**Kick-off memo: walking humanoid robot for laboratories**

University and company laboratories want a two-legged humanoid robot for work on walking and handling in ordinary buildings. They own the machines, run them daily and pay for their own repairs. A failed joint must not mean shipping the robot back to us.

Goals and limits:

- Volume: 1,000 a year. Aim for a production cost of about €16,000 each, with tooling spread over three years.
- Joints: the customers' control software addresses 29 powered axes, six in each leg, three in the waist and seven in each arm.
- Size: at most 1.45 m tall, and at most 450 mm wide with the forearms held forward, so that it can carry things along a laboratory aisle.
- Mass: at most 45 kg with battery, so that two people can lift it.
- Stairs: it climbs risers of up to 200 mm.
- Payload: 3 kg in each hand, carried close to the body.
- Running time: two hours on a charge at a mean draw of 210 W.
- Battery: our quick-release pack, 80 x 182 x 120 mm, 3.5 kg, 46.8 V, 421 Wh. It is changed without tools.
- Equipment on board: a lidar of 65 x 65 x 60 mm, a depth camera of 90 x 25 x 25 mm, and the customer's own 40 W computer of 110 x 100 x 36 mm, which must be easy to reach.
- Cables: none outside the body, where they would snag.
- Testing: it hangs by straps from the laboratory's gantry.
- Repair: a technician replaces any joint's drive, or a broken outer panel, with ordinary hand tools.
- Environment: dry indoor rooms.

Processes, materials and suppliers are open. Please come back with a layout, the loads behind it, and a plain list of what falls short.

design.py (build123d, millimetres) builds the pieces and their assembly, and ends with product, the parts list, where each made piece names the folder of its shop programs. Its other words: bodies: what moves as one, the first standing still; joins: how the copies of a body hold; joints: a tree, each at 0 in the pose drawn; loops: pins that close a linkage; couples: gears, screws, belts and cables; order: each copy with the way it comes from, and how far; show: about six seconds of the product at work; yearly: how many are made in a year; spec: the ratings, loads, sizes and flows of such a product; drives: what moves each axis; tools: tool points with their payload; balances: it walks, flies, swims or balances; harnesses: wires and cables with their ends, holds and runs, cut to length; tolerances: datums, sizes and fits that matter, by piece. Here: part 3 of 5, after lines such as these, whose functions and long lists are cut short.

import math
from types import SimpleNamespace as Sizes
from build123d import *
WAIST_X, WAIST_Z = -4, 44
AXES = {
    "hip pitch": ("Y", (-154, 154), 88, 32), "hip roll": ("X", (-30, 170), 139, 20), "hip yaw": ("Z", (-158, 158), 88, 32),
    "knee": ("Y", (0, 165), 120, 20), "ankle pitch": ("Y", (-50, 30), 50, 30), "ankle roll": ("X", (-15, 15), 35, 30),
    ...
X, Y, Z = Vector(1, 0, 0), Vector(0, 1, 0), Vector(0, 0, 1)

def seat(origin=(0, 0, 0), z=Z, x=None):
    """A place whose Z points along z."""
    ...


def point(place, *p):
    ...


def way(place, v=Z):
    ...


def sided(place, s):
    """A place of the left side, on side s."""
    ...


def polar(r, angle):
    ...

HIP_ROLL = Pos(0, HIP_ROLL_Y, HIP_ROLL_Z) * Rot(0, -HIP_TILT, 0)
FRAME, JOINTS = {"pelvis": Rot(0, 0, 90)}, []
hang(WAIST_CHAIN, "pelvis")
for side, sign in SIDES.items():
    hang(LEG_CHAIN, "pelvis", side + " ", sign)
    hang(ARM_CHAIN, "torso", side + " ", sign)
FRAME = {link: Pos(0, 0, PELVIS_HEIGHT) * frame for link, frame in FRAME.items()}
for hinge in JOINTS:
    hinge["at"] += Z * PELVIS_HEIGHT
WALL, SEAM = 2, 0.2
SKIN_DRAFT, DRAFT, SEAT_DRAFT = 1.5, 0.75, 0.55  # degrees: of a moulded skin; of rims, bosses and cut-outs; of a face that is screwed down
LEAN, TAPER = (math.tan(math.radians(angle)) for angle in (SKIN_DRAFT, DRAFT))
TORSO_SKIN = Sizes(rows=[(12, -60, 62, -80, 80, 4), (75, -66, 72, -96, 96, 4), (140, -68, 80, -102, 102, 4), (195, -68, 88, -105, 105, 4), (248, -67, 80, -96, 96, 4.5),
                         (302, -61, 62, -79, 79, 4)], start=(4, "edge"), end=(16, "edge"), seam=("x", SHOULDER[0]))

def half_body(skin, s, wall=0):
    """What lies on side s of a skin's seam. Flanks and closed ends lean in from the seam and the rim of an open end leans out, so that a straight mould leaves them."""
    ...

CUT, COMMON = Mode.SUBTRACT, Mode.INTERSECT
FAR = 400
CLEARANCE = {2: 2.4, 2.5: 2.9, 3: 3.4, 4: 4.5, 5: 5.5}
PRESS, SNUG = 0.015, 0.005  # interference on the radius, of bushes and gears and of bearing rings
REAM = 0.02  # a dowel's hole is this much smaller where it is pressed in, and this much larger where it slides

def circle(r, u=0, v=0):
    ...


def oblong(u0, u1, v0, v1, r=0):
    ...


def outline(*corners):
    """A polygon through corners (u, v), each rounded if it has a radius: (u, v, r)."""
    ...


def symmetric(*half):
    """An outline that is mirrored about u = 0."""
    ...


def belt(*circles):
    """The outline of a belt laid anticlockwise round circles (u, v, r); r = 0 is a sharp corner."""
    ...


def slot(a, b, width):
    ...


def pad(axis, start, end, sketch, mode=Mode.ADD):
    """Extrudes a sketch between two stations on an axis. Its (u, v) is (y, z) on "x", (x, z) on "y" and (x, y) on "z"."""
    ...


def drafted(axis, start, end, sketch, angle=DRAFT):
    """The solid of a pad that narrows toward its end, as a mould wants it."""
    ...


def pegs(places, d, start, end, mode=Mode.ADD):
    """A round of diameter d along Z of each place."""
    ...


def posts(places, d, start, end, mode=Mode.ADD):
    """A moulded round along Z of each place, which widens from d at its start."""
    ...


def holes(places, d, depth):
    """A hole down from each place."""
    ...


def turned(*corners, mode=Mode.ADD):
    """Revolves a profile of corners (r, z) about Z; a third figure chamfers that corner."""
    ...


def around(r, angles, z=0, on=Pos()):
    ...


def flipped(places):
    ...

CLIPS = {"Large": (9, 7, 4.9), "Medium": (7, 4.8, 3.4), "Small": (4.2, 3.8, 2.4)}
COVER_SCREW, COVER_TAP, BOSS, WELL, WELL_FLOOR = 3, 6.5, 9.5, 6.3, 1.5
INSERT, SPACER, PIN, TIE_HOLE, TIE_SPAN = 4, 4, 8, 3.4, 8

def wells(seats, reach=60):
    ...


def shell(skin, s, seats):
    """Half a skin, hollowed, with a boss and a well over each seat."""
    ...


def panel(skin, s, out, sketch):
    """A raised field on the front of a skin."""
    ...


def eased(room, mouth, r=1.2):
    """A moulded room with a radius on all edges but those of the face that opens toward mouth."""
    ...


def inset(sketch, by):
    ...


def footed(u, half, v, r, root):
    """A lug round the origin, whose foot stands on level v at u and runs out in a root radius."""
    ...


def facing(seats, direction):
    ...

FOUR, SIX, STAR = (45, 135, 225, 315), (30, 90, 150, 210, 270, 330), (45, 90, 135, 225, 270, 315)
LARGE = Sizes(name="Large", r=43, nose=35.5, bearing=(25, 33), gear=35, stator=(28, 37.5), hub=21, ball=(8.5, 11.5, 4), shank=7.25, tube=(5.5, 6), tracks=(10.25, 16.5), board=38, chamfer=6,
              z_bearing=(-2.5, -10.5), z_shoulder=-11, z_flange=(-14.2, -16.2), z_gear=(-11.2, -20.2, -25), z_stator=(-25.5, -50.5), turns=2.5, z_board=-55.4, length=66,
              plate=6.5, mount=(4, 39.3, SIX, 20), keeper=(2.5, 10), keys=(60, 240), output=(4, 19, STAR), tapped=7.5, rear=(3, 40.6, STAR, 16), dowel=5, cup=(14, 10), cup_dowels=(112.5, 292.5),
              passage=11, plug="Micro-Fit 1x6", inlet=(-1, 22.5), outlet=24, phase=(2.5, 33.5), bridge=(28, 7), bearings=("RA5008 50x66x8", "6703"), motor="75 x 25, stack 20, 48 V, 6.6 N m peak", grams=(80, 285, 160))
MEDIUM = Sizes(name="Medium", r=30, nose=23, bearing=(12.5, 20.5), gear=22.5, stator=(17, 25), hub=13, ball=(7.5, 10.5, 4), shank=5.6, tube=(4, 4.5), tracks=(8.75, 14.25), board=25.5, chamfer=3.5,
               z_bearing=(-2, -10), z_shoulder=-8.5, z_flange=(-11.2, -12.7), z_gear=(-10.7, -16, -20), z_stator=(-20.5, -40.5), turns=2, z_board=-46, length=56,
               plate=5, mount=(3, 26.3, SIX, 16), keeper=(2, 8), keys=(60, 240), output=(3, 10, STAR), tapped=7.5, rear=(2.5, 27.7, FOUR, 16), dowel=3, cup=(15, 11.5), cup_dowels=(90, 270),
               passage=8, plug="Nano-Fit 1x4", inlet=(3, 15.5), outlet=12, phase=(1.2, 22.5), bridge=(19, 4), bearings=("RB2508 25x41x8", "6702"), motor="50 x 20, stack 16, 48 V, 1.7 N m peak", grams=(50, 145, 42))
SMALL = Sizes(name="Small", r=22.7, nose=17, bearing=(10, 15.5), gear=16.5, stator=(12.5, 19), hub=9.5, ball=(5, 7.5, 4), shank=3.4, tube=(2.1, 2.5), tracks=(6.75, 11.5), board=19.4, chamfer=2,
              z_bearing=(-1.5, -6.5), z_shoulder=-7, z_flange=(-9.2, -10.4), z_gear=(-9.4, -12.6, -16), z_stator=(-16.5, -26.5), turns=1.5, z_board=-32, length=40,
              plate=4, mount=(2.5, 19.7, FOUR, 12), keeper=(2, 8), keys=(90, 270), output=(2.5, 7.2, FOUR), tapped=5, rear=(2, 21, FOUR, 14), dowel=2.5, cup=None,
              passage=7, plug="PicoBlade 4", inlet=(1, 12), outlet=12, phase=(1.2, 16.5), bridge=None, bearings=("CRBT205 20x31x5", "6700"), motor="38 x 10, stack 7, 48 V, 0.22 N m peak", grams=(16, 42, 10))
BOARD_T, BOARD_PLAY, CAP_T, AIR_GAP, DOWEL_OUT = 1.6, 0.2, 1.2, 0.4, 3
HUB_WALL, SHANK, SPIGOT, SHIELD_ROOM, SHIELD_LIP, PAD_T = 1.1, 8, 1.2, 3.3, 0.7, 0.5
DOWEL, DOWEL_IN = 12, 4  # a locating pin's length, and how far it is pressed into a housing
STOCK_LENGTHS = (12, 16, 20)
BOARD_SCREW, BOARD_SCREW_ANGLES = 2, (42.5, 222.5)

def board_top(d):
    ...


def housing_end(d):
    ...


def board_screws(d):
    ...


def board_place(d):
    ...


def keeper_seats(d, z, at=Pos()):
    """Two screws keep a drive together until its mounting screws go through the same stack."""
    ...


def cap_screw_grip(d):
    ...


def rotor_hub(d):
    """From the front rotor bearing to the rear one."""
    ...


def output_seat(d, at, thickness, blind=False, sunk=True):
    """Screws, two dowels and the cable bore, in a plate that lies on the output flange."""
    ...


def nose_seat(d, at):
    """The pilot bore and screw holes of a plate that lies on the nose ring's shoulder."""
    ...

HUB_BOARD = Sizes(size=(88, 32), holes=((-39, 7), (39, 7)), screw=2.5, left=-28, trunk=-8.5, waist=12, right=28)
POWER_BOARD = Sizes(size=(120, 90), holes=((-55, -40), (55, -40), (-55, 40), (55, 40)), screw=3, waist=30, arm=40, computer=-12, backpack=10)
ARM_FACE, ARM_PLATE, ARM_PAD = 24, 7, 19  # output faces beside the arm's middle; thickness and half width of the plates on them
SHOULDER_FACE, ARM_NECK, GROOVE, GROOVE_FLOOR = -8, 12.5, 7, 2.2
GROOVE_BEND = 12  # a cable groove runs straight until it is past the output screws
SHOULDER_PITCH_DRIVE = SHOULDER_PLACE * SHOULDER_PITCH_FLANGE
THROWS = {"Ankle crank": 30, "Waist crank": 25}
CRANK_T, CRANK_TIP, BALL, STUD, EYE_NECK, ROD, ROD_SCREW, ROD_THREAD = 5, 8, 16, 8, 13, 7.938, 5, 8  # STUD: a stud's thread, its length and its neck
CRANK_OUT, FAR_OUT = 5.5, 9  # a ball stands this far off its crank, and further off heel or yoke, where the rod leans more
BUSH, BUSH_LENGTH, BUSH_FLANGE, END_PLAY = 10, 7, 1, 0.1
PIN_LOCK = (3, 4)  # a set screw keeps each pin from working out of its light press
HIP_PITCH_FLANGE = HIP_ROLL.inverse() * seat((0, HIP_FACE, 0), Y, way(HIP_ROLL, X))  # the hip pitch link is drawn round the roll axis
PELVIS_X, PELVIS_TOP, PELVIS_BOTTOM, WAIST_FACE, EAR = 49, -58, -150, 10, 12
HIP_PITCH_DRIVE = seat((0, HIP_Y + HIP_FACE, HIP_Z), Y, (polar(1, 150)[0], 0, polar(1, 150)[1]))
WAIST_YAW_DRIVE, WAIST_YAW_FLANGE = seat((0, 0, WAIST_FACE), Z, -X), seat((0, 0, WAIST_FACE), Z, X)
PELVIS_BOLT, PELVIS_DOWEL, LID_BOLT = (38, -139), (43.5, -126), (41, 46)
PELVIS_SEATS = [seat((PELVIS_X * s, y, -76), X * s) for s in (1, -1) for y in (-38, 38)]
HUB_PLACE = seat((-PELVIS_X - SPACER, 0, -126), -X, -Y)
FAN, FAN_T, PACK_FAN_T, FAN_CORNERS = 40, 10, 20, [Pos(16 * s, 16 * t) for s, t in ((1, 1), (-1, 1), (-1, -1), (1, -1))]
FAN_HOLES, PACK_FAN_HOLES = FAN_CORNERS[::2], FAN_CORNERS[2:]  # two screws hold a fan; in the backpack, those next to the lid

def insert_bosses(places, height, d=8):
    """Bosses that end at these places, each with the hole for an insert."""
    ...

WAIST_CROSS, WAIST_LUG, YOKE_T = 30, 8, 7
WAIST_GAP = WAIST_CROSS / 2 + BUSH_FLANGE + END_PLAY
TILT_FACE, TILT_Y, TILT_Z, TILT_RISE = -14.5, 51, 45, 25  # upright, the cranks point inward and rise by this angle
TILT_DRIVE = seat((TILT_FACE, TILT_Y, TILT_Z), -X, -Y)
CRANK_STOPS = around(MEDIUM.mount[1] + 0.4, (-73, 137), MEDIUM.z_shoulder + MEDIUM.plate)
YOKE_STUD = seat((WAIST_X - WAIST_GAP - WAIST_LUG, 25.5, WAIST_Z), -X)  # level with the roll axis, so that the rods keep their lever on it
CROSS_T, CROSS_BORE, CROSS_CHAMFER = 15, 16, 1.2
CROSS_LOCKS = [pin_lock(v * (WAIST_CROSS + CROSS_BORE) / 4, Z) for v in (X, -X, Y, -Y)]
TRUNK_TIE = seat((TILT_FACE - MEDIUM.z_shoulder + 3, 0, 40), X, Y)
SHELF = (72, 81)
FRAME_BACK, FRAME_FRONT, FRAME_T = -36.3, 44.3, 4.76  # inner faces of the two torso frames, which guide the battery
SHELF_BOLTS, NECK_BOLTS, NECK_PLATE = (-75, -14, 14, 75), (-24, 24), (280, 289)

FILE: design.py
def make_waist_yoke():
    """Its two lugs hold the bushes of the roll axis; the rear one is also the wall for both rods."""
    top, stud, boss = WAIST_FACE + YOKE_T, YOKE_STUD.position, 6.5
    front, rear = WAIST_X + WAIST_GAP, WAIST_X - WAIST_GAP
    with BuildPart() as yoke:
        pad("z", WAIST_FACE, top, belt((0, 0, 39.5), (stud.X, stud.Y + boss, 0), (stud.X, -stud.Y - boss, 0)) & oblong(stud.X, FAR, -FAR, FAR))
        pad("x", front, front + 14, Pos(0, WAIST_Z) * footed(0, 17, top - WAIST_Z, 9, 6.5))
        for s in (1, -1):
            u, v = polar(LARGE.output[1], 45 * s)
            pad("z", top, FAR, oblong(0, u + 5.6, v - 5.6 * s, 40 * s, 5.5), CUT)  # room for the output screws
        pad("x", stud.X, rear, symmetric((stud.Y + boss, top), (stud.Y + boss, stud.Z + boss, boss - 0.1), (14, stud.Z + boss, 8), (5, WAIST_Z + 10.5, 8)))
        output_seat(LARGE, WAIST_YAW_FLANGE, YOKE_T, blind=True)
        holes([Pos(0, 0, top)], LARGE.passage + 2, YOKE_T)
        holes([seat((front + 14, 0, WAIST_Z), X)], BUSH, 60)
        holes([sided(YOKE_STUD, s) for s in (1, -1)], STUD, WAIST_LUG)
    return yoke.part


def make_grommet():
    """Lines the yoke's bore, where the trunk cable twists and bends."""
    r = LARGE.passage / 2
    with BuildPart() as grommet:
        turned((r, 0), (r + 1, 0), (r + 1, YOKE_T), (r + 3, YOKE_T), (r + 3, YOKE_T + 1.5), (r, YOKE_T + 1.5, 1))
    return grommet.part


def make_waist_cross():
    """Four pins are pressed into it, and the trunk cable passes through its chamfered middle."""
    half = WAIST_CROSS / 2
    with BuildPart() as cross:
        pad("z", -CROSS_T / 2, CROSS_T / 2, oblong(-half, half, -half, half, 7) - circle(CROSS_BORE / 2))
        chamfer([edge for edge in cross.edges() if edge.is_closed], CROSS_CHAMFER)
        holes([seat(v * half, v) for v in (X, Y)], PIN - REAM, WAIST_CROSS)
        pegs(CROSS_LOCKS, PIN_LOCK[0], -2, 8, CUT)
    return cross.part


def make_waist_block():
    """The foot of the torso: the fork on the cross, the wall for both tilt drives, and the battery's shelf."""
    wall, rim, cheek = TILT_FACE - MEDIUM.z_shoulder, MEDIUM.r + 0.5, WAIST_GAP + WAIST_LUG
    drives = circle(rim, TILT_Y, TILT_Z) + circle(rim, -TILT_Y, TILT_Z)
    with BuildPart() as block:
        pad("x", FRAME_BACK, FRAME_FRONT, oblong(-TILT_Y - rim, TILT_Y + rim, *SHELF) - drives)
        pad("x", wall, 16, symmetric((cheek, 4), (cheek, SHELF[0], 6.5), (cheek + 7, SHELF[0]), (cheek + 7, SHELF[1])) - drives)
        pad("x", -8.5, 9, oblong(-cheek, cheek, -8.5, 14))
        pad("x", wall - MEDIUM.plate, wall, oblong(-TILT_Y - rim, TILT_Y + rim, TILT_Z, SHELF[1]) + oblong(-TILT_Y, TILT_Y, 30, TILT_Z) + drives)
        pad("x", -FAR, FAR, oblong(-WAIST_GAP, WAIST_GAP, -FAR, 23, 6.5), CUT)
        pad("x", -FAR, 0, oblong(-cheek - 1, cheek + 1, 12, 35, 6.5) + oblong(-cheek - 1, cheek + 1, 12, 20), CUT)  # the yoke's wall swings in here
        for s in (1, -1):
            pad("x", FRAME_BACK, wall - MEDIUM.plate, oblong(26 * s, 71 * s, TILT_Z, FAR), CUT)  # and the cranks here
            nose_seat(MEDIUM, sided(TILT_DRIVE, s))
            holes([sided(TILT_DRIVE * p, s) for p in CRANK_STOPS], 4 - REAM, MEDIUM.plate)
        pad("x", TRUNK_TIE.position.X, FAR, oblong(-9, 9, 0, 70, 6.5), CUT)  # way of the trunk cable
        holes([TRUNK_TIE * Pos(TIE_SPAN * s / 2, 0) for s in (1, -1)], TIE_HOLE, 10)
        holes([seat((0, cheek, 0), Y)], BUSH, 2 * cheek)
        holes([seat((x, y, sum(SHELF) / 2), v) for x, v in ((FRAME_BACK, -X), (FRAME_FRONT, X)) for y in SHELF_BOLTS], 4, 10)
    return block.part


# ---------------------------------------------------------------- torso
TORSO_X = (FRAME_BACK + FRAME_FRONT) / 2
MOUNT_HALF, MOUNT_T, MOUNT_BOLT = (FRAME_FRONT - FRAME_BACK) / 2, 9.5, 12
MOUNT_FACE = MEDIUM.z_shoulder + MEDIUM.plate
MOUNT_BOLTS = [tuple(point(SHOULDER_PITCH_DRIVE, 0, v, MOUNT_FACE - MOUNT_T / 2))[1:] for v in (-MOUNT_BOLT, MOUNT_BOLT)]
FRAME_BOLTS = [(y, sum(SHELF) / 2) for y in SHELF_BOLTS] + [(y * s, z) for s in (1, -1) for y, z in MOUNT_BOLTS] + [(y, sum(NECK_PLATE) / 2) for y in NECK_BOLTS]
SHELL_HOLES = [(y * s, z) for s in (1, -1) for y, z in ((70, 92), (70, 250))]
POST_HOLES = [(y * s, z) for s in (1, -1) for y, z in ((50, 92), (42, 272))]
DOCK_HOLES, DOCK_WALL, DOCK_EAR = [(74, 112), (74, 172)], 3.5, 14
SPEAKER_HOLES, CABLE_SLOT = [(-14, 274), (14, 274)], (208, 221)
TORSO_SEATS = [seat((x, y, z), v) for x, v in ((FRAME_FRONT + FRAME_T, X), (FRAME_BACK - FRAME_T, -X)) for y, z in SHELL_HOLES]
BOARD_Z, DUCT_Z, DUCT, DUCT_BAR = 155, 246, 37, 22
POWER_PLACE = seat((FRAME_FRONT + FRAME_T + SPACER, 0, BOARD_Z), X, Y)
COMPUTER_PLACE = seat((FRAME_BACK - FRAME_T, 0, BOARD_Z), -X, -Y)
TORSO_FAN_PLACE = seat((FRAME_FRONT + FRAME_T, 0, DUCT_Z), X, Y)
SPEAKER_PLACE = seat((FRAME_FRONT + FRAME_T, 0, SPEAKER_HOLES[0][1]), X, Y)
BATTERY, BAR = (80, 182, 120), 6.35
BATTERY_PLACE = Pos(TORSO_X, -100, SHELF[1])  # the middle of its outer lower edge
BAR_HOLES = [(76 * s, SHELF[1] + BATTERY[2] + 0.4 + BAR / 2) for s in (1, -1)]  # two bars hold the battery down on its shelf
PLUG_Z, PLUG_PINS, PLUG_LUGS = 61, [seat((0, 0, z), -Y) for z in (-3.6, 3.6)], [seat((0, 4, z), Y) for z in (-12.5, 12.5)]  # pins and lugs of an XT60 panel plug
NECK, NECK_R, NECK_BORE, NECK_CIRCLE = 322, 22, 26, 17.5
EYE_BOLT, EYES = 6, [Pos(0, 60 * s, NECK_PLATE[1] - NECK_PLATE[0]) for s in (1, -1)]  # for the gantry's straps, on the neck plate


def make_torso_frame():
    """Front and back frame are one piece, drawn flat: u across, v up"""
    tapped = SHELL_HOLES + SPEAKER_HOLES + [(u, v + BOARD_Z) for u, v in POWER_BOARD.holes] + [(p.position.X, p.position.Y + DUCT_Z) for p in FAN_HOLES]
    at = lambda spots: [Pos(u, v, FRAME_T) for u, v in spots]
    with BuildPart() as frame:
        pad("z", 0, FRAME_T, symmetric((81, SHELF[0] - 1, 4), (81, 200, 20), (93, 226, 8), (83, 262, 8), (36, NECK_PLATE[1] + 1, 8)))
        pad("z", 0, FRAME_T, oblong(-46, 46, 104, 192, 10) + circle(DUCT / 2, 0, DUCT_Z) + oblong(-19, 19, *CABLE_SLOT, 4.5), CUT)
        for s in (1, -1):
            pad("z", 0, FRAME_T, oblong(26 * s, 64 * s, 206, 262, 8), CUT)
            pad("z", 0, FRAME_T, oblong(54 * s, 73 * s, 125, 159, 4.5), CUT)  # the battery's catch drops in here
        holes(at(FRAME_BOLTS), CLEARANCE[4], FRAME_T)
        holes(at(tapped + [(u * s, v) for u, v in DOCK_HOLES for s in (1, -1)]), 3, FRAME_T)
        holes(at(POST_HOLES), 4, FRAME_T)
        holes(at(BAR_HOLES), CLEARANCE[3], FRAME_T)
    return frame.part


def make_battery_bar():
    with BuildPart() as bar:
        pegs([Pos()], BAR, 0, 2 * MOUNT_HALF)
        holes([Pos(0, 0, 2 * MOUNT_HALF), Rot(180, 0, 0)], 3, 7.5)
    return bar.part


def make_shoulder_mount():
    with BuildPart() as mount:
        pad("z", MOUNT_FACE - MOUNT_T, MOUNT_FACE, symmetric((14, -31.5, 20), (MOUNT_HALF, -17), (MOUNT_HALF, 17), (14, 31.5, 20)))
        pad("z", MOUNT_FACE - MOUNT_T, MEDIUM.z_shoulder, circle(MEDIUM.r + 0.5) + oblong(-22, 22, -FAR, FAR), CUT)
        nose_seat(MEDIUM, Pos())
        holes([seat((MOUNT_HALF * s, MOUNT_BOLT * t, MOUNT_FACE - MOUNT_T / 2), X * s) for s in (1, -1) for t in (1, -1)], 4, 9.5)
    return mount.part


def make_neck_plate():
    t = NECK_PLATE[1] - NECK_PLATE[0]
    with BuildPart() as plate:
        pad("z", 0, t, symmetric((9, -69), (MOUNT_HALF, -30), (MOUNT_HALF, 30), (9, 69)) - circle(NECK_BORE / 2))
        holes(EYES, EYE_BOLT, t)
        holes(around(NECK_CIRCLE, FOUR, t), CLEARANCE[4], t)
        holes([seat((MOUNT_HALF * s, y, t / 2), X * s) for s in (1, -1) for y in NECK_BOLTS], 4, 10)
    return plate.part


def make_lifting_eye():
    with BuildPart() as eye:
        turned((0, NECK_PLATE[0] - NECK_PLATE[1]), (EYE_BOLT / 2, NECK_PLATE[0] - NECK_PLATE[1], 0.6), (EYE_BOLT / 2, 0), (5, 0), (5, 15, 1), (0, 15))
        with Locations(seat((0, 0, 22), X)):
            Torus(8, 2.2)
    return eye.part


def make_neck_post():
    height = NECK - NECK_PLATE[1]
    with BuildPart() as post:
        turned((NECK_BORE / 2, 0, 0.5), (NECK_R, 0, 0.5), (NECK_R, height, 0.5), (NECK_BORE / 2, height, 0.5))
        holes(around(NECK_CIRCLE, FOUR, height) + flipped(around(NECK_CIRCLE, FOUR)), 4, 11)
    return post.part


def make_battery():
    """It slides in along Y. A spring catch on each face bears on its frame and hooks into it; the outer end has the grip and the power button."""
    deep, long, high = BATTERY
    with BuildPart() as battery:
        pad("y", 0, long, oblong(-deep / 2, deep / 2, 0, high, 6))
        chamfer(battery.faces().filter_by(Axis.Y).edges(), 2.5)
        pegs([Pos(0, long, PLUG_Z) * p for p in PLUG_PINS], 3.5, 0, 8, CUT)
        pad("y", 0, 10, oblong(-22, 22, 22, 36, 5), CUT)
        pad("y", 0, 1, circle(7, 0, 92), CUT)
        for s in (1, -1):
            pad("z", 50, 72, outline((deep / 2 * s, 20), (MOUNT_HALF * s, 22), (MOUNT_HALF * s, 27.6), ((deep / 2 + 1.6) * s, 27.6), (deep / 2 * s, 35)))
            pad("z", 49, 73, oblong((deep / 2 - 5) * s, (deep / 2 - 2) * s, -1, 62), CUT)
            for z in (49, 72):
                pad("z", z, z + 1, oblong((deep / 2 - 2) * s, deep * s, -1, 62), CUT)
    return battery.part


DOCK_SEATS = [seat((MOUNT_HALF * s, y - BATTERY_PLACE.position.Y, z - SHELF[1]), X * s) for s in (1, -1) for y, z in DOCK_HOLES]


def dock_openings():
    """Between the ears, and for the plug."""
    long, gap = BATTERY[1], MOUNT_HALF + FRAME_T + 0.17
    return [drafted("y", long - DOCK_EAR - 5, long, oblong(-gap, gap, 0, 120) + oblong(-80, 80, 42, 80), SEAT_DRAFT), drafted("y", long, long + 4, oblong(-4.4, 4.4, PLUG_Z - 8.4, PLUG_Z + 8.4))]


def make_battery_dock():
    """The battery's end stop. Four ears reach round both frames, and it carries the plug."""
    long, out = BATTERY[1], MOUNT_HALF + FRAME_T + DOCK_WALL
    with BuildPart() as dock:
        add(drafted("y", long - DOCK_EAR, long + 4, oblong(-out, out, 24, 98, 2), SEAT_DRAFT))
        add(dock_openings(), mode=CUT)
        holes([Pos(0, long, PLUG_Z) * p for p in PLUG_LUGS], INSERT, INSERT)
        pegs(DOCK_SEATS, CLEARANCE[3], 0, 12, CUT)
    return dock.part


def make_battery_plug():
    with BuildPart() as plug:
        pad("y", 0.5, 4, oblong(-3.9, 3.9, -7.9, 7.9))
        pegs(PLUG_PINS, 3.5, -0.5, 7)
        chamfer(plug.edges().group_by(Axis.Y)[0], 0.8)
        pad("y", 4, 6.5, oblong(-7, 7, -17, 17, 3))
        pad("y", 6.5, 11, oblong(-7, 7, -8, 8, 2))
        pegs(PLUG_LUGS, CLEARANCE[3], 0, 2.5, CUT)
    return plug.part


COLLAR_PLACE = Pos(TORSO_X, 0, TORSO_SKIN.rows[-1][0]) * Rot(0, 0, 90)
BACK_HOLES = [seat((-38, 88 * s, 235), Y * s) for s in (1, -1)]  # one behind each shoulder


def collar(wall=0):
    with BuildPart() as cone:
        turned((0, -1 - 2 * wall), (36 - wall, -1 - 2 * wall), (36 - wall, 1.2 - 0.7 * wall), (28 - 0.8 * wall, 4 - 0.8 * wall), (25 - wall, 9.6 - wall), (0, 13))
    return COLLAR_PLACE * cone.part


def torso_vents(s, more=0):
    """Slots in the underside: air and sound leave through the chest's, air enters through the back's"""
    return [drafted("x", 80 * s, (53 - more) * s, slot((y, 5), (y, 14), 5.4 + 2 * more)) for y in (range(-24, 25, 8) if s > 0 else range(-40, 41, 8))]


def make_torso_shell(s):
    """Chest (s = 1) and back."""
    deep, _, high = BATTERY
    bay = lambda reach, low, top, r: Pos(TORSO_X, SHELF[1]) * outline((0, low - reach * TAPER), (reach * s, low, r), (reach * s, top, r), (0, top + reach * TAPER))
    with BuildPart() as cover:
        if s > 0:
            add(panel(TORSO_SKIN, s, 1.4, symmetric((58, 165, 10), (36, 22, 8))))  # belly plate
        add(collar())
        shell(TORSO_SKIN, s, facing(TORSO_SEATS, X * s))
        add(collar(WALL + 0.5), mode=CUT)
        pad("z", 0, 20, outline((-50, -45, 20), (TORSO_X, -46.5), (42, -45.5, 20), (42, 45.5, 20), (TORSO_X, 46.5), (-50, 45, 20)), CUT)  # waist
        pad("z", NECK_PLATE[1], FAR, circle(NECK_R + 0.6, TORSO_X, 0), CUT)
        pegs([sided(SHOULDER_PITCH_DRIVE, t) for t in (1, -1)], 67, -12, 30, CUT)
        pad("y", -FAR, -80, bay(deep / 2 + 2, -0.6, high + 0.6, 7) + bay(deep / 2 + 12, 50, 72, 10), CUT)  # fingers reach the battery's catches
        pegs([Pos(TORSO_X, 0, NECK_PLATE[0]) * p for p in EYES], 12, 0, 30, CUT)
        add(torso_vents(s), mode=CUT)
        if s < 0:
            posts(BACK_HOLES, WELL, 0, 20, CUT)
            pad("x", -FAR, 0, circle(DUCT / 2, 0, DUCT_Z), CUT)
            holes([seat((FRAME_BACK, y, z), X) for y, z in POST_HOLES], 9, 50)
    return cover.part


def make_cased_unit(sizes):
    """A bought computer or converter: a finned case on a flat base. Ports: u, edge (1 top, -1 bottom), level, width, height, depth."""
    (width, height, t), lugs, ports = sizes.size, sizes.lugs, sizes.ports.values()
    with BuildPart() as unit:
        pad("z", 0, t, oblong(-width / 2, width / 2, -height / 2, height / 2, 3))
        for u, v in lugs:
            pad("z", LUG_T, t, oblong(u - 6, u + 6, v - 6, v + 6), CUT)
        for u in range(18 - width // 2, width // 2 - 17, 6):
            pad("z", t - sizes.fins, t, oblong(u - 1.5, u + 1.5, -FAR, FAR), CUT)
        pegs([Pos(*at) for at in lugs], CLEARANCE[3], 0, LUG_T, CUT)
        for u, edge, level, wide, high, deep in ports:
            pad("y", edge * height / 2, edge * (height / 2 - deep), oblong(u - wide / 2, u + wide / 2, level - high / 2, level + high / 2), CUT)
            if (wide, high, deep) == RJ45:
                pad("y", edge * height / 2, edge * (height / 2 - deep), oblong(u - 4, u + 4, level - high / 2, level - 2.5))  # contacts
    return unit.part


LOW, HIGH, LUG_T = 8.5, 24, 3.5
RJ45, USB_C, XH, MICRO_FIT = (11.9, 8.4, 13), (8.4, 2.6, 6.5), (12.7, 6.1, 5), (7.3, 7.3, 6)
MAIN_COMPUTER = Sizes(size=(120, 90, 21), fins=7, lugs=POWER_BOARD.holes, ports={"power": (12, 1, LOW, *XH), "network": (-4, 1, LOW, *RJ45), "audio": (32, 1, LOW, *XH)})


def make_speaker():
    with BuildPart() as speaker:
        pad("z", 0, LUG_T, oblong(-18, 18, -7, 7, 2))
        pad("z", LUG_T, 8, oblong(-10, 10, -7, 7, 2))
        pegs([Pos(u, 0) for u, _ in SPEAKER_HOLES], CLEARANCE[3], 0, LUG_T, CUT)
    return speaker.part


# ---------------------------------------------------------------- backpack
# Drawn as seen from behind: X to the robot's right, Y up, Z backward from the face that lies on the posts
POST, POST_STUD, NUT_T = 25, 8, 3.2
PACK_SKIRT, PACK_CREASE, PACK_DEEP, PACK_WALL, LID_T, PANEL_SEAM, LID_SEAM = -16, 22, 44, 2.4, 1.9, 239, 64
PACK_PLACE = seat((FRAME_BACK - FRAME_T - NUT_T - POST, 0, 0), -X, -Y)
PACK_LID = [(66, 15), (90, 90), (90, 280), (82, 288)]  # half outlines
PACK_BASE = [(74, 13), (101, 84), (101, 280), (86, 298)]
LID_SCREWS = [(u * s, v) for s in (1, -1) for u, v in ((63.5, 22), (74, 55))]
LID_THUMBS, LID_SLEEVE = [(u * s, v) for s in (1, -1) for u, v in ((78.3, 73), (83.5, 152), (83.5, 231))], 5.5  # the upper lid's captive thumbscrews, and the hole for their sleeves
PANEL_SCREWS = [(85 * s, v) for s in (1, -1) for v in (247, 276)]
RIM_SEATS = [Pos(u, v, PACK_DEEP) for u, v in LID_SCREWS + PANEL_SCREWS + LID_THUMBS]
METER, METER_AT, SOCKETS_AT, SOCKET_HOLE = (54, 32), (-50, 263), [(4, 264), (42, 264)], 24
KIT_COMPUTER = Sizes(size=(110, 100, 36), fins=7, lugs=[(u, v) for u in (-50, 50) for v in (-45, 45)], at=Pos(0, 150, 7),
                     ports={"lidar": (-20, 1, LOW, *RJ45), "network": (-3, 1, LOW, *RJ45), "camera": (14, 1, LOW, *USB_C), "socket 1": (4, 1, HIGH, *USB_C), "socket 2": (36, 1, HIGH, *USB_C),
                            "power": (-30, -1, LOW, *MICRO_FIT)})
CONVERTER = Sizes(size=(60, 26, 18), fins=4, lugs=[(-25, 0), (25, 0)], at=Pos(-26, 32, 7), ports={})
# Fresh air enters under the back shell, rises through the main computer's fins, crosses into the backpack and leaves through the fan in its floor
PACK_FAN = seat((38, 21, 23), Y, X)
PACK_TIES = [(-72, 215), (-72, 150), (-72, 85)]


def pack_outline(half, wall=0):
    return inset(symmetric(*half), wall)


def make_backpack_post():
    with BuildPart() as post:
        with BuildSketch():
            RegularPolygon(4, 6)
        extrude(amount=POST)
        pegs([Pos()], 4, 0, -POST_STUD)
        holes([Pos(0, 0, POST)], 4, 10)
    return post.part


def make_nut_m4():
    """It locks a post, and keeps the stud out of the battery's way."""
    with BuildPart() as nut:
        with BuildSketch():
            RegularPolygon(3.5, 6, major_radius=False)
            Circle(2, mode=CUT)
        extrude(amount=NUT_T)
    return nut.part


def pack_tub(wall, floor):
    return drafted("z", PACK_CREASE, floor, pack_outline(PACK_BASE, wall))


def pack_facets(wall=0):
    return loft([Pos(0, 0, z) * pack_outline(half, wall) for z, half in ((PACK_CREASE, PACK_BASE), (PACK_DEEP, PACK_LID))], ruled=True, mode=Mode.PRIVATE)


def pack_vents():
    """Air inlets in the upper corners, seen from above."""
    return Sketch() + [oblong(90 * s, 97.5 * s, z - 2, z + 2) for s in (1, -1) for z in (8, 15)]


def tie_windows(more=0):
    """Under each tie bridge."""
    return [drafted("z", -1, PACK_WALL + 2 + more, inset(oblong(u - 2.5, u + 2.5, v - 2.5, v + 2.5), -more)) for u, v in PACK_TIES]


def fan_grille(s):
    """Its slots run from the crease into the tub (s = -1) and into the bezel."""
    u, v, z = PACK_FAN.position
    for across, half in ((-14, 7), (-7, 13), (0, 15), (7, 13), (14, 7)):
        pad("y", 0, v, belt((u + across, PACK_CREASE - s, 2.55), (u + across, z + half * s, 2.35)), CUT)


def make_backpack():
    """The tub that carries the computer. The bezel is bonded onto its rim."""
    with BuildPart() as pack:
        add(pack_tub(0, PACK_SKIRT))
        add(eased(pack_tub(PACK_WALL, PACK_WALL), Z), mode=CUT)
        add(eased(drafted("z", PACK_SKIRT, 0, pack_outline(PACK_BASE, PACK_WALL)), -Z), mode=CUT)
        add(PACK_PLACE.inverse() * Pos(-0.6, 0, 0) * half_body(TORSO_SKIN, -1), mode=CUT)  # the skirt follows the back
        insert_bosses([unit.at * Pos(*lug) for unit in (KIT_COMPUTER, CONVERTER) for lug in unit.lugs], 5)
        u, v, _ = PACK_FAN.position
        for s in (1, -1):  # two ribs seat the fan and duct its air
            add(drafted("z", 1, PACK_CREASE, oblong(u + (FAN / 2 - 2.2) * s, u + FAN / 2 * s, PACK_BASE[0][1] + 1, v)))
        fan_grille(-1)
        add([drafted("z", 1, PACK_WALL + 4, oblong(u - 2, u + 2, v - 5, v + 5)) for u, v in PACK_TIES])  # tie bridges
        add(tie_windows(), mode=CUT)
        holes([Pos(u, v, PACK_WALL) for u, v in POST_HOLES], CLEARANCE[4], PACK_WALL)
        holes([Pos(0, DUCT_Z, PACK_WALL)], DUCT, PACK_WALL)
        pad("y", PACK_BASE[2][1] - 2, FAR, pack_vents(), CUT)
    return pack.part


def make_backpack_bezel():
    """The faceted frame between the tub and the lids."""
    fan = [PACK_FAN * p for p in PACK_FAN_HOLES]
    with BuildPart() as room:
        add(pack_facets(PACK_WALL))
        for u, v, z in (p.position for p in RIM_SEATS):
            add(drafted("z", z + 1, z - 6.5, slot((u, v), (u + math.copysign(8, u), v - 8 * (v < 30)), 8)), mode=CUT)
        for u, v, z in (p.position for p in fan):
            add(drafted("z", PACK_DEEP + 1, z - 3.8, oblong(u - 3.8, u + 3.8, 0, v), SEAT_DRAFT), mode=CUT)
    with BuildPart() as bezel:
        add(pack_facets())
        add(room.part, mode=CUT)
        posts(RIM_SEATS, INSERT - 0.1, -INSERT - 1.1, 0, CUT)
        holes(fan, INSERT, 10)
        fan_grille(1)
    return bezel.part


def make_backpack_lid(low, high):
    with BuildPart() as lid:
        pad("z", 0, LID_T, pack_outline(PACK_LID) & oblong(-FAR, FAR, low + 0.4, high - 0.4))
        pegs([Pos(*at) for at in LID_SCREWS], CLEARANCE[3], 0, LID_T, CUT)
        pegs([Pos(*at) for at in LID_THUMBS], LID_SLEEVE, 0, LID_T, CUT)
    return lid.part


def make_thumbscrew():
    """A captive panel screw, screwed down; z = 0 is the lid's outer face. Its sleeve is pressed into the lid."""
    sleeve = LID_SLEEVE / 2 + PRESS
    with BuildPart() as thumbscrew:
        turned((0, -6), (1.5, -6, 0.36), (1.5, -LID_T), (sleeve, -LID_T), (sleeve, 0), (3.8, 0), (3.8, 3), (4.5, 3), (4.5, 8, 0.5), (0, 8))
    return thumbscrew.part


def make_port_panel():
    with BuildPart() as panel:
        pad("z", 0, LID_T, pack_outline(PACK_LID) & oblong(-FAR, FAR, PANEL_SEAM + 0.4, FAR))
        pad("z", 0, LID_T, Pos(*METER_AT) * oblong(-METER[0] / 2, METER[0] / 2, -METER[1] / 2, METER[1] / 2, 1), CUT)
        pegs([Pos(*at) for at in SOCKETS_AT], SOCKET_HOLE, 0, LID_T, CUT)
        pegs([Pos(*at) for at in PANEL_SCREWS] + [Pos(*at) * p for at in SOCKETS_AT for p in SOCKET_SCREWS], CLEARANCE[3], 0, LID_T, CUT)
    return panel.part


SOCKET_SCREWS = [Pos(-9.5, 12), Pos(9.5, -12)]  # D-size panel socket: flange 26 x 31, hole 24, screws 19 x 24 apart


def make_panel_socket():
    """Mounted from behind the panel; z = 0 is the front of its flange."""
    with BuildPart() as socket:
        pad("z", -4, 0, oblong(-13, 13, -15.5, 15.5, 3))
        pegs([Pos()], SOCKET_HOLE - 0.4, -16, LID_T + 1.5)
        pegs([Pos()], SOCKET_HOLE - 5, 0, FAR, CUT)
        pad("z", -8, 0, oblong(-6.5, 6.5, -3, 3), CUT)
        holes(SOCKET_SCREWS, 3, 4)
    return socket.part


def make_meter():
    w, h = METER[0] / 2, METER[1] / 2
    with BuildPart() as meter:
        pad("z", 0, 2, oblong(-w - 2.5, w + 2.5, -h - 2.5, h + 2.5, 2))
        pad("z", -16, 0, oblong(0.1 - w, w - 0.1, 0.1 - h, h - 0.1, 1))
        pad("z", 1.4, 2, oblong(3 - w, w - 3, 3 - h, h - 3), CUT)
        for s in (1, -1):  # a spring barb at each end snaps behind the panel
            pad("y", -5, 5, oblong((w - 3) * s, FAR * s, -0.5, -14), CUT)
            pad("y", -4, 4, outline(((w - 0.1) * s, -14), ((w + 0.6) * s, -LID_T - 0.1), ((w - 0.8) * s, -LID_T - 0.1), ((w - 1.3) * s, -14)))
    return meter.part


# ---------------------------------------------------------------- head
HEAD_PLACE = Pos(TORSO_X, 0, NECK)
HEAD_HALF, HEAD_TOP, HEAD_WALL, HEAD_FLOOR, HOOD_TOP = 51, 88, 2.4, 4, 112
HEAD_BACK, HEAD_CHIN, HEAD_BROW = -79, 58, (104, 52)
LIDAR_X, LIDAR_Z, LIDAR, DOME = 38, 70, (65, 38), 17
LIDAR_HOLES = [Pos(LIDAR_X + 24 * s, 18 * t, LIDAR_Z - LID_T) for s in (1, -1) for t in (1, -1)]
HOOD_SEATS = [Pos(LIDAR_X + 22 * s, 42 * t, LIDAR_Z) for s in (1, -1) for t in (1, -1)]
CAMERA = (90, 25, 25)
CAMERA_PLACE = seat(((HEAD_CHIN + HEAD_BROW[0]) / 2, 0, HEAD_BROW[1] / 2), (HEAD_BROW[1], 0, HEAD_CHIN - HEAD_BROW[0]), Y)
CHIN = Pos(CAMERA_PLACE.position.X, CAMERA_PLACE.position.Z) * Rot(0, 0, -way(CAMERA_PLACE).get_angle(X))  # the same place, seen from the side
CAMERA_HOLES = [Pos(u, 0, -CAMERA[2]) * Rot(180, 0, 0) for u in (-22.5, 22.5)]
CHEEK = [(-26, 14), (-14, 3), (56, 3), (101, 54), (101, 83), (99, 85), (-26, 85)]
CHEEK_SEATS = [seat((x, HEAD_HALF, z), Y) for x, z in ((-19, 78), (-19, 48), (-10, 11), (46, 11), (93, 77))]

CHEEK_POCKETS = [((-19, 21), (-19, 38)), ((-19, 58), (-19, 68)), ((0, 10), (36, 10))]  # its frame is cored from behind
BLISTER_PLACE = Pos(-50, 0, HEAD_TOP) * Rot(-DRAFT, 0, 0) * Pos(0, 22, 0.06)  # on its film of glue


def head_form(wall=0, floor=-1):
    side = outline((HEAD_BACK, 10), (HEAD_BACK + 10, 0), (HEAD_CHIN, 0), HEAD_BROW, (HEAD_BROW[0], HEAD_TOP), (HEAD_BACK + 6, HEAD_TOP), (HEAD_BACK, HEAD_TOP - 6))
    plan = outline((HEAD_BACK - 3, -9), (FAR, -9), (FAR, HEAD_HALF), (-30, HEAD_HALF), (HEAD_BACK + 4.5, 44), (HEAD_BACK - 3, 34))
    with BuildPart() as form:
        add(drafted("y", 0, HEAD_HALF + 1, inset(side, wall) & oblong(-FAR, FAR, floor, FAR)))
        pad("z", -1, FAR, inset(plan, wall), COMMON)
    return form.part


def nape_form(wall=0):
    """The skirt behind the neck, open forward and downward."""
    with BuildPart() as form:
        loft([Pos(0, 0, z) * outline((-80, -1), (0, -1), (0, front - wall), (-80, rear - wall)) for z, rear, front in ((2, 42, 51.5), (-20, 29.5, 40))])
        add(drafted("y", 0, HEAD_HALF, outline((HEAD_BACK + 9 + 1.4 * wall, 1.8), (wall - 11, 1.8), (wall - 26, -16 - wall), (2.1 * wall - 56, -16 - wall))), mode=COMMON)
    return form.part


def head_openings():
    """Under the hood, and round the camera."""
    return [drafted("y", 0, HEAD_HALF - HEAD_WALL, oblong(-18.5, 98.5, HEAD_TOP - 5, HEAD_TOP + 5)), drafted("y", 0, CAMERA[0] / 2 + 0.4, CHIN * oblong(-6, 6, -CAMERA[1] / 2 - 0.8, CAMERA[1] / 2 + 0.8))]


def make_head_half():
    """The two halves butt in the middle. Each is screwed to the neck post, the camera and the lidar's plate."""
    inside = HEAD_HALF - HEAD_WALL
    with BuildPart() as under_nape:
        add(nape_form(HEAD_WALL))
        pad("x", -FAR, FAR, outline((0, 0.19), (HEAD_HALF, -0.32), (HEAD_HALF, 9), (0, 9)), CUT)
    with BuildPart() as brackets:
        for x, _, z in (p.position - Z * LID_T for p in HOOD_SEATS[::2]):
            add(drafted("y", inside + 1, 37, oblong(x - 5, x + 5, z - 20, z) - oblong(x - 2.8, x + 2.8, -FAR, z - INSERT - 0.2), SEAT_DRAFT))
        pad("x", -FAR, FAR, outline((36, z - 5), (inside + 2, z - 21), (36, z - 21)), CUT)
    with BuildPart() as head:
        add(nape_form())
        add(under_nape.part, mode=CUT)
        add(head_form())
        add(eased(head_form(HEAD_WALL, HEAD_FLOOR - 0.25), -Y), mode=CUT)
        pad("z", 0, 2, circle(NECK_R) & oblong(-FAR, FAR, 0, FAR))  # flat seats for the neck post and its screws
        pegs(around(NECK_CIRCLE, FOUR[:2]), 8, 1, HEAD_FLOOR)
        add(head_openings(), mode=CUT)
        pad("x", -FAR, -48, symmetric((28, -17), (20, 22, 12)), CUT)  # arch at the nape
        for z in (52, 62):
            pad("y", 0, FAR, slot((-58, z), (-42, z), 4), CUT)  # vents
        add(drafted("y", inside + 0.4, 0, CHIN * oblong(-CAMERA[2] - 3.2, -CAMERA[2], -CAMERA[1] / 2, CAMERA[1] / 2), SEAT_DRAFT))  # the camera's bulkhead
        extrude(CAMERA_PLACE * (circle(7) + belt((0, 0, 2), (CAMERA_HOLES[1].position.X, 0, CLEARANCE[3] / 2))), -CAMERA[2] - 4, mode=CUT)
        add(brackets.part)
        holes([p * Pos(0, 0, -LID_T) for p in HOOD_SEATS[::2]], INSERT, 6)
        posts(CHEEK_SEATS, 8, -6.5, -1)
        holes(CHEEK_SEATS, INSERT, INSERT + 1.1)
        holes([Pos(0, 0, HEAD_FLOOR)], NECK_BORE, HEAD_FLOOR)
        holes(around(NECK_CIRCLE, FOUR[:2], HEAD_FLOOR), CLEARANCE[4], HEAD_FLOOR)
    return head.part


def make_blister():
    """A cap that is bonded onto the roof."""
    with BuildPart() as blister:
        turned((17, 0), (16.9, 1), (12, 5), (0, 5), (0, 5 - WALL), (11.3, 5 - WALL), (14.5, 0))
        fillet(blister.edges().filter_by(GeomType.CIRCLE).sort_by(SortBy.RADIUS)[0], WALL)
    return blister.part


def make_cheek():
    """A side plate with a fan of ribs."""
    with BuildPart() as cheek:
        add(drafted("y", HEAD_HALF, HEAD_HALF + 4.4, outline(*CHEEK)))
        for ends in CHEEK_POCKETS:
            pad("y", HEAD_HALF, HEAD_HALF + 2.4, slot(*ends, 9), CUT)
        for field in (((-12, 54), (30, 79), (-12, 79)), ((-12, 46), (-12, 22), (-4, 17), (39, 17), (39, 77)), ((44, 17), (60, 17), (90, 51), (44, 77)), ((52, 79), (87, 59), (87, 79))):
            pad("y", HEAD_HALF + 2, FAR, outline(*field), CUT)
        wells(CHEEK_SEATS, 6)
    return cheek.part


def hood_form(wall=0):
    rim, roof = oblong(-22, HEAD_BROW[0], -HEAD_HALF, HEAD_HALF, 4), oblong(-2, 90, -39, 39, 4)
    levels = [(HEAD_TOP + SEAM, rim, 1.2 * wall), (HEAD_TOP + 1.5, rim, 1.2 * wall + 0.02), (HOOD_TOP - wall, roof, 0.55 * wall)]
    return loft([Pos(0, 0, z) * inset(shape, by) for z, shape, by in levels], ruled=True, mode=Mode.PRIVATE)


def make_head_hood():
    with BuildPart() as room:
        add(hood_form(HEAD_WALL))
        fillet(room.faces().sort_by(Axis.Z)[-1].edges(), HEAD_WALL / 2)
        posts(HOOD_SEATS, BOSS, 0, 60, CUT)
    with BuildPart() as hood:
        add(hood_form())
        add(room.part, mode=CUT)
        for end in (0, 36):  # the bosses stand out below the rim and above the slope
            posts(HOOD_SEATS, BOSS, end, 23)
        pad("z", HEAD_TOP, FAR, circle(DOME + 0.6, LIDAR_X, 0), CUT)
        wells(HOOD_SEATS)
    return hood.part


def make_lidar_plate():
    with BuildPart() as plate:
        pad("z", 0, LID_T, oblong(LIDAR_X - 31, LIDAR_X + 31, -47.5, 47.5, 3))
        pegs([Pos(p.position.X, p.position.Y) for p in LIDAR_HOLES + HOOD_SEATS], CLEARANCE[3], 0, LID_T, CUT)
    return plate.part


def make_lidar():
    wide, high = LIDAR
    with BuildPart() as lidar:
        pad("z", 0, high, oblong(-wide / 2, wide / 2, -wide / 2, wide / 2, 6))
        pegs([Pos()], 2 * DOME, high, 60)
        fillet(lidar.faces().sort_by(Axis.Z)[-1].edges(), 13)
        holes(flipped([Pos(p.position.X - LIDAR_X, p.position.Y) for p in LIDAR_HOLES]), 3, 6)
    return lidar.part


def make_depth_camera():
    wide, high, deep = CAMERA
    with BuildPart() as camera:
        pad("z", -deep, 0, oblong(-wide / 2, wide / 2, -high / 2, high / 2, 10))
        holes([Pos(u, 0) for u in (-32, -17, 8, 33)], 9, 1)
        holes(CAMERA_HOLES, 3, 5)
    return camera.part


# ---------------------------------------------------------------- putting it together
PLACES, BODIES, JOINS, ORDER, SCREWS = {}, {link: [] for link in FRAME}, [], [], {}
DRIVES, COUPLES, LOOPS, UNITS = [], [], [], {}
RATIOS = {"hip pitch": 14.3, "hip yaw": 14.3, "waist yaw": 14.3, "hip roll": 22.5, "knee": 22.5, "wrist pitch": 25, "wrist yaw": 25}
FUSED_BOARDS = {"Knee": (LARGE, MEDIUM), "Wrist roll": (MEDIUM, SMALL)}  # where a chain goes on in thinner wire, its outlet has a fuse
MEDIUM_RATIO, RATED_SHARE = 16, 0.4  # continuous torque as a share of the peak


def put(piece, link, place):
    """A copy at a place in the product's frame."""
    PLACES.setdefault(piece, []).append(place)
    BODIES.setdefault(link, []).append(f"{piece}-{len(PLACES[piece])}")
    return BODIES[link][-1]


def step(steps, names, source=None, travel=80):
    steps.append({"put": [names] if isinstance(names, str) else names} | ({"from": source, "travel": travel} if source is not None and any("put" in s for s in steps) else {}))
    return names


def fit(steps, piece, link, place, source=Z, travel=80):
    """Puts a copy that comes from a direction of its own frame."""
    return step(steps, put(piece, link, place), way(place, source), travel)


def group(steps, name, inner, source, travel=120):
    steps.append({"group": name, "steps": inner})
    return step(steps, "@" + name, source, travel)


def screws(steps, kind, size, length, link, places, lift=0):
    piece = f"{kind} M{size:g}x{length:g}"
    SCREWS[piece] = kind, size, length
    return step(steps, [put(piece, link, p * Pos(0, 0, lift)) for p in places], way(places[0]), length + 2)


def inserts(steps, owner, link, places):
    names = step(steps, [put("Insert", link, p) for p in places], way(places[0]), 6)
    JOINS.extend([name, owner, "press"] for name in names)


def dowels(steps, d, owner, link, places, pressed):
    """Pins that are pressed this far into a face, and stand out along Z of each place."""
    names = step(steps, [put(f"Dowel pin {d:g}x{DOWEL}", link, p * Pos(0, 0, -pressed)) for p in places], way(places[0]), DOWEL + 2)
    JOINS.extend([name, owner, "press"] for name in names)


def on(link, place=Pos()):
    """A left-side place of a link, in the product's frame."""
    return FRAME[link] * sided(place, -1 if link.startswith("right") else 1)


def build_drive(d, joint, fixed, moving, at, flange, sense):
    """One joint module without its rear cap. sense is 1 if it turns the joint's own link, -1 if it rides on that link."""
    ratio = next((r for axis, r in RATIOS.items() if joint.endswith(axis)), MEDIUM_RATIO)
    steps, spindle, shaft_steps, board_steps, rotor, gear = [], [], [], [], joint + " rotor", f"Reducer {ratio:g}"
    front, rear, pcb = way(at), way(at, -Z), at * board_place(d)
    one = lambda steps, piece, link, source, place=at: step(steps, put(f"{d.name} {piece}", link, place), source, d.length)
    rings = lambda steps, piece, link, source, place: step(steps, [put(f"{d.name} {piece} outer ring", fixed, place), put(f"{d.name} {piece} inner ring", link, place)], source, d.length)
    housing, stator = one(steps, "housing", fixed, rear), one(steps, "stator", fixed, rear)
    _, carrier = step(steps, [put(gear + " case", fixed, at), put(gear + " carrier", moving, flange)], front, d.length)
    outer, inner = rings(steps, "roller bearing", moving, front, at)
    nose = one(steps, "nose ring", fixed, front)
    screws(steps, "Countersunk screw", *d.keeper, fixed, keeper_seats(d, d.z_shoulder, at))
    output, tube = one(spindle, "output flange", moving, front, flange), one(spindle, "cable tube", moving, rear)
    group(steps, joint + " flange", spindle, front)
    # The rotor is pressed and bonded on the bench; its bearings then slide into reducer and end shield
    shaft, magnets = one(shaft_steps, "rotor shaft", rotor, rear), one(shaft_steps, "magnet ring", rotor, rear)
    races = [rings(shaft_steps, "rotor bearing", rotor, source, at * Pos(0, 0, z))[1] for source, z in ((front, rotor_hub(d)[0]), (rear, rotor_hub(d)[1] - d.ball[2]))]
    sun = step(shaft_steps, put(gear + " sun", rotor, at), front, d.length)
    group(steps, rotor, shaft_steps, rear)
    one(steps, "wave washer", fixed, rear)
    shield, fast, slow = one(steps, "end shield", fixed, rear), one(steps, "rotor encoder ring", rotor, rear), one(steps, "output encoder ring", moving, rear)
    if d.bridge:
        JOINS.append([one(steps, "thermal pad", fixed, rear, pcb * Pos(0, 0, -PAD_T)), shield, "glue"])
    board = fit(board_steps, next((name for name in FUSED_BOARDS if joint.endswith(name.lower())), d.name) + " driver board", fixed, pcb)
    bush = one(board_steps, "cable bush", fixed, front)
    group(steps, joint + " board", board_steps, rear)
    built = screws(steps, "Cap screw", BOARD_SCREW, 6, fixed, [pcb * p for p in board_screws(d)], BOARD_T)[0]
    JOINS.extend([[*pair, "press"] for pair in ((outer, nose), (carrier, inner), (carrier, output), (tube, output), (sun, shaft), (races[0], shaft), (races[1], shaft), (shield, housing), (bush, board))]
                 + [[*pair, "glue"] for pair in ((stator, housing), (magnets, shaft), (fast, shaft), (slow, tube))] + [[board, stator, "solder"]])
    JOINTS.append({"name": rotor, "type": "hinge", "on": fixed, "moves": rotor, "at": at.position, "axis": next(j["axis"] for j in JOINTS if j["name"] == joint)})
    COUPLES.append({"follows": rotor, "drive": joint, "ratio": sense * ratio, "between": [sun, carrier], "unit": True})
    UNITS[joint] = Sizes(d=d, joint=joint, steps=steps, fixed=fixed, moving=moving, at=at, flange=flange, housing=housing, board=board, built=built, motor=[stator, magnets])
    return UNITS[joint]


def rate(joint, unit, partner=None):
    # In ankle and waist, both motors work both axes through their rods; each axis lists one of the two and names its partner
    _, _, peak, speed = AXES[joint.removeprefix("left ").removeprefix("right ")]
    DRIVES.append({"joint": joint, "by": unit.motor, "rated": round(peak * RATED_SHARE), "peak": peak, "speed": round(math.degrees(speed)), "brake": False} | ({"with": partner} if partner else {}))


def joint_drive(d, joint, drive, flange, sense=1):
    hinge = next(j for j in JOINTS if j["name"] == joint)
    fixed, moving = (hinge["on"], hinge["moves"])[::sense]
    s = -1 if joint.startswith("right") else 1
    unit = build_drive(d, joint, fixed, moving, FRAME[fixed] * sided(drive, s), on(moving, flange), sense)
    rate(joint, unit)
    return unit


def bolt_nose(steps, unit):
    """The drive goes nose first into its ring."""
    d = unit.d
    size, r, angles, length = d.mount
    group(steps, unit.joint + " drive", unit.steps, way(unit.at, -Z))
    unit.fitted = screws(steps, "Cap screw", size, length, unit.fixed, around(r, angles, d.z_shoulder + d.plate, unit.at))[0]


def close_cap(steps, unit, piece=None):
    d = unit.d
    size, r, angles, length = d.rear
    fit(steps, piece or f"{d.name} rear cap", unit.fixed, unit.at, -Z, 10)
    screws(steps, "Cap screw", size, length, unit.fixed, flipped(around(r, angles, board_top(d) - cap_screw_grip(d), unit.at)))


def bolt_cup(steps, unit, grip, length, kind="Cap screw"):
    """The drive goes board first onto a link's cup; its mounting screws only clamp its own nose ring."""
    size, r, angles, long = unit.d.mount
    screws(unit.steps, "Cap screw", size, long - 6, unit.fixed, around(r, angles, unit.d.z_shoulder, unit.at))
    size, r, angles, _ = unit.d.rear
    dowels(unit.steps, size, unit.housing, unit.fixed, flipped(around(r, unit.d.cup_dowels, housing_end(unit.d), unit.at)), DOWEL_IN)
    unit.fitted = group(steps, unit.joint + " drive", unit.steps, way(unit.at))
    screws(steps, kind, size, length, unit.fixed, flipped(around(r, angles, board_top(unit.d) - grip, unit.at)))


def bolt_output(steps, unit, thickness):
    size, r, angles = unit.d.output
    length = next(n for n in STOCK_LENGTHS if n >= thickness - unit.d.z_bearing[0] + 1.25 * size)
    screws(steps, "Countersunk screw", size, length, unit.moving, around(r, angles, thickness, unit.flange))


def clip(steps, d, unit, owner, floor):
    """Sticks a clip on the floor of a groove, for the cable that leaves a drive. X points out of the groove."""
    unit.clip_place = floor * Pos(CLIPS[d.name][1] / 2, 0, 0)
    unit.clip = fit(steps, d.name + " cable clip", unit.moving, unit.clip_place, X)
    JOINS.append([unit.clip, owner, "glue"])


def cup_groove(drive):
    _, y, rim = point(drive, 0, 0, board_top(MEDIUM))
    down = Vector(0, y, rim + 22 + GROOVE_BEND).normalized()
    return seat(Vector(ARM_FACE + GROOVE_FLOOR, 0, -GROOVE_BEND) + down * 8, down, X)


def cover(piece, link, place, seats, source, steps=ORDER):
    """place and seats are those of the left side."""
    copy = step(steps, put(piece, link, on(link, place)), way(on(link, place * seat(z=source))), 120)
    screws(steps, "Button screw", COVER_SCREW, 6, link, [on(link, place * p) for p in facing(seats, source)], WELL_FLOOR)
    return copy


def lock_pins(steps, link, places):
    screws(steps, "Set screw", *PIN_LOCK, link, [on(link, p) for p in places], PIN_LOCK[1])


def cross_bushes(steps, cross, link, places):
    for place in places:
        JOINS.append([fit(steps, "Bush", link, place, Z, 10), cross, "press"])


def crank_drive(name, fixed, far, at, home, stud, stud_home, rod):
    """A drive with its crank and push rod. home: the crank at the controller's zero; stud_home: the far stud there, in the same frame."""
    piece = name.split()[-1].capitalize() + " crank"
    throw = THROWS[piece]
    length = (point(home, throw, 0, STUD + CRANK_OUT) - point(stud_home, 0, 0, FAR_OUT)).length
    lower = point(stud, 0, 0, FAR_OUT)
    x, y, z = point(home.inverse(), *lower) - Z * (STUD + CRANK_OUT)
    spread = math.acos((x * x + y * y + z * z + throw ** 2 - length ** 2) / (2 * throw * math.hypot(x, y)))
    crank = home * Rot(0, 0, math.degrees(min(math.atan2(y, x) - spread, math.atan2(y, x) + spread, key=abs)))
    pin = crank * Pos(throw, 0, STUD)
    upper = point(pin, 0, 0, CRANK_OUT)
    down = (lower - upper).normalized()
    JOINTS.append({"name": name + " crank", "type": "hinge", "on": fixed, "moves": name + " crank", "at": at.position, "axis": way(at)})
    JOINTS.append({"name": name + " rod", "type": "ball", "on": name + " crank", "moves": name + " rod", "at": upper, "axis": down})
    LOOPS.append({"between": [name + " rod", far], "at": lower, "axis": way(stud), "type": "ball"})
    unit = build_drive(MEDIUM, name + " crank", fixed, name + " crank", at, crank, 1)
    unit.rod = Sizes(piece=rod, crank=piece, link=name + " rod", ends=(("Short", pin, upper, down, unit.moving), ("Long", stud, lower, -down, far)), place=seat(upper + down * EYE_NECK, down))
    ROD_CENTRES[rod] = length
    return unit


def fit_crank(steps, unit):
    unit.crank = fit(steps, unit.rod.crank, unit.moving, unit.flange, Z, 30)
    bolt_output(steps, unit, CRANK_T)


def fit_rod(unit):
    steps, rod = [], unit.rod
    fit(steps, rod.piece, rod.link, rod.place)
    for kind, stud, centre, along, link in rod.ends:
        eye = seat(centre, way(stud) - along * way(stud).dot(along), along)
        step(steps, [put("Rod eye", rod.link, eye), put(kind + " ball stud", link, stud)], -along, 12)
    group(ORDER, rod.link, steps, sum((way(end[1]) for end in rod.ends), Vector()).normalized(), 30)


def build_pelvis():
    halves = {}
    for side, turn in (("left", 0), ("right", 180)):
        steps = halves[side] = []
        half = fit(steps, "Pelvis half", "pelvis", on("pelvis", Rot(0, 0, turn)))
        dowels(steps, 4, half, "pelvis", [on("pelvis", Rot(0, 0, turn) * seat((PELVIS_DOWEL[0], 0, PELVIS_DOWEL[1]), -Y))], DOWEL / 2)
        unit = joint_drive(LARGE, side + " hip pitch", HIP_PITCH_DRIVE, HIP_ROLL * HIP_PITCH_FLANGE)
        bolt_nose(steps, unit)
        close_cap(steps, unit)
    ORDER.extend(halves["left"])
    group(ORDER, "right pelvis half", halves["right"], way(FRAME["pelvis"], -Y))
    for turn in (0, 180):
        screws(ORDER, "Cap screw", 5, 18, "pelvis", [on("pelvis", Rot(0, 0, turn) * seat((PELVIS_BOLT[0], EAR, PELVIS_BOLT[1]), Y))])
    steps = []
    fit(steps, "Waist mount", "pelvis", on("pelvis"))
    bolt_cup(steps, joint_drive(LARGE, "waist yaw", WAIST_YAW_DRIVE, WAIST_YAW_FLANGE), 6, 18)
    group(ORDER, "waist mount", steps, Z)
    screws(ORDER, "Cap screw", 5, 16, "pelvis", [on("pelvis", Pos(LID_BOLT[0] * s, LID_BOLT[1] * t, PELVIS_TOP + 6)) for s in (1, -1) for t in (1, -1)])
    lugs = [on("pelvis", HUB_PLACE * Pos(*at)) for at in HUB_BOARD.holes]
    step(ORDER, [put("Spacer", "pelvis", p * Pos(0, 0, -SPACER)) for p in lugs], way(lugs[0]), 10)
    fit(ORDER, "Hub board", "pelvis", on("pelvis", HUB_PLACE))
    screws(ORDER, "Cap screw", HUB_BOARD.screw, 10, "pelvis", lugs, BOARD_T)
    cover("Pelvis front cover", "pelvis", Pos(), PELVIS_SEATS, X)
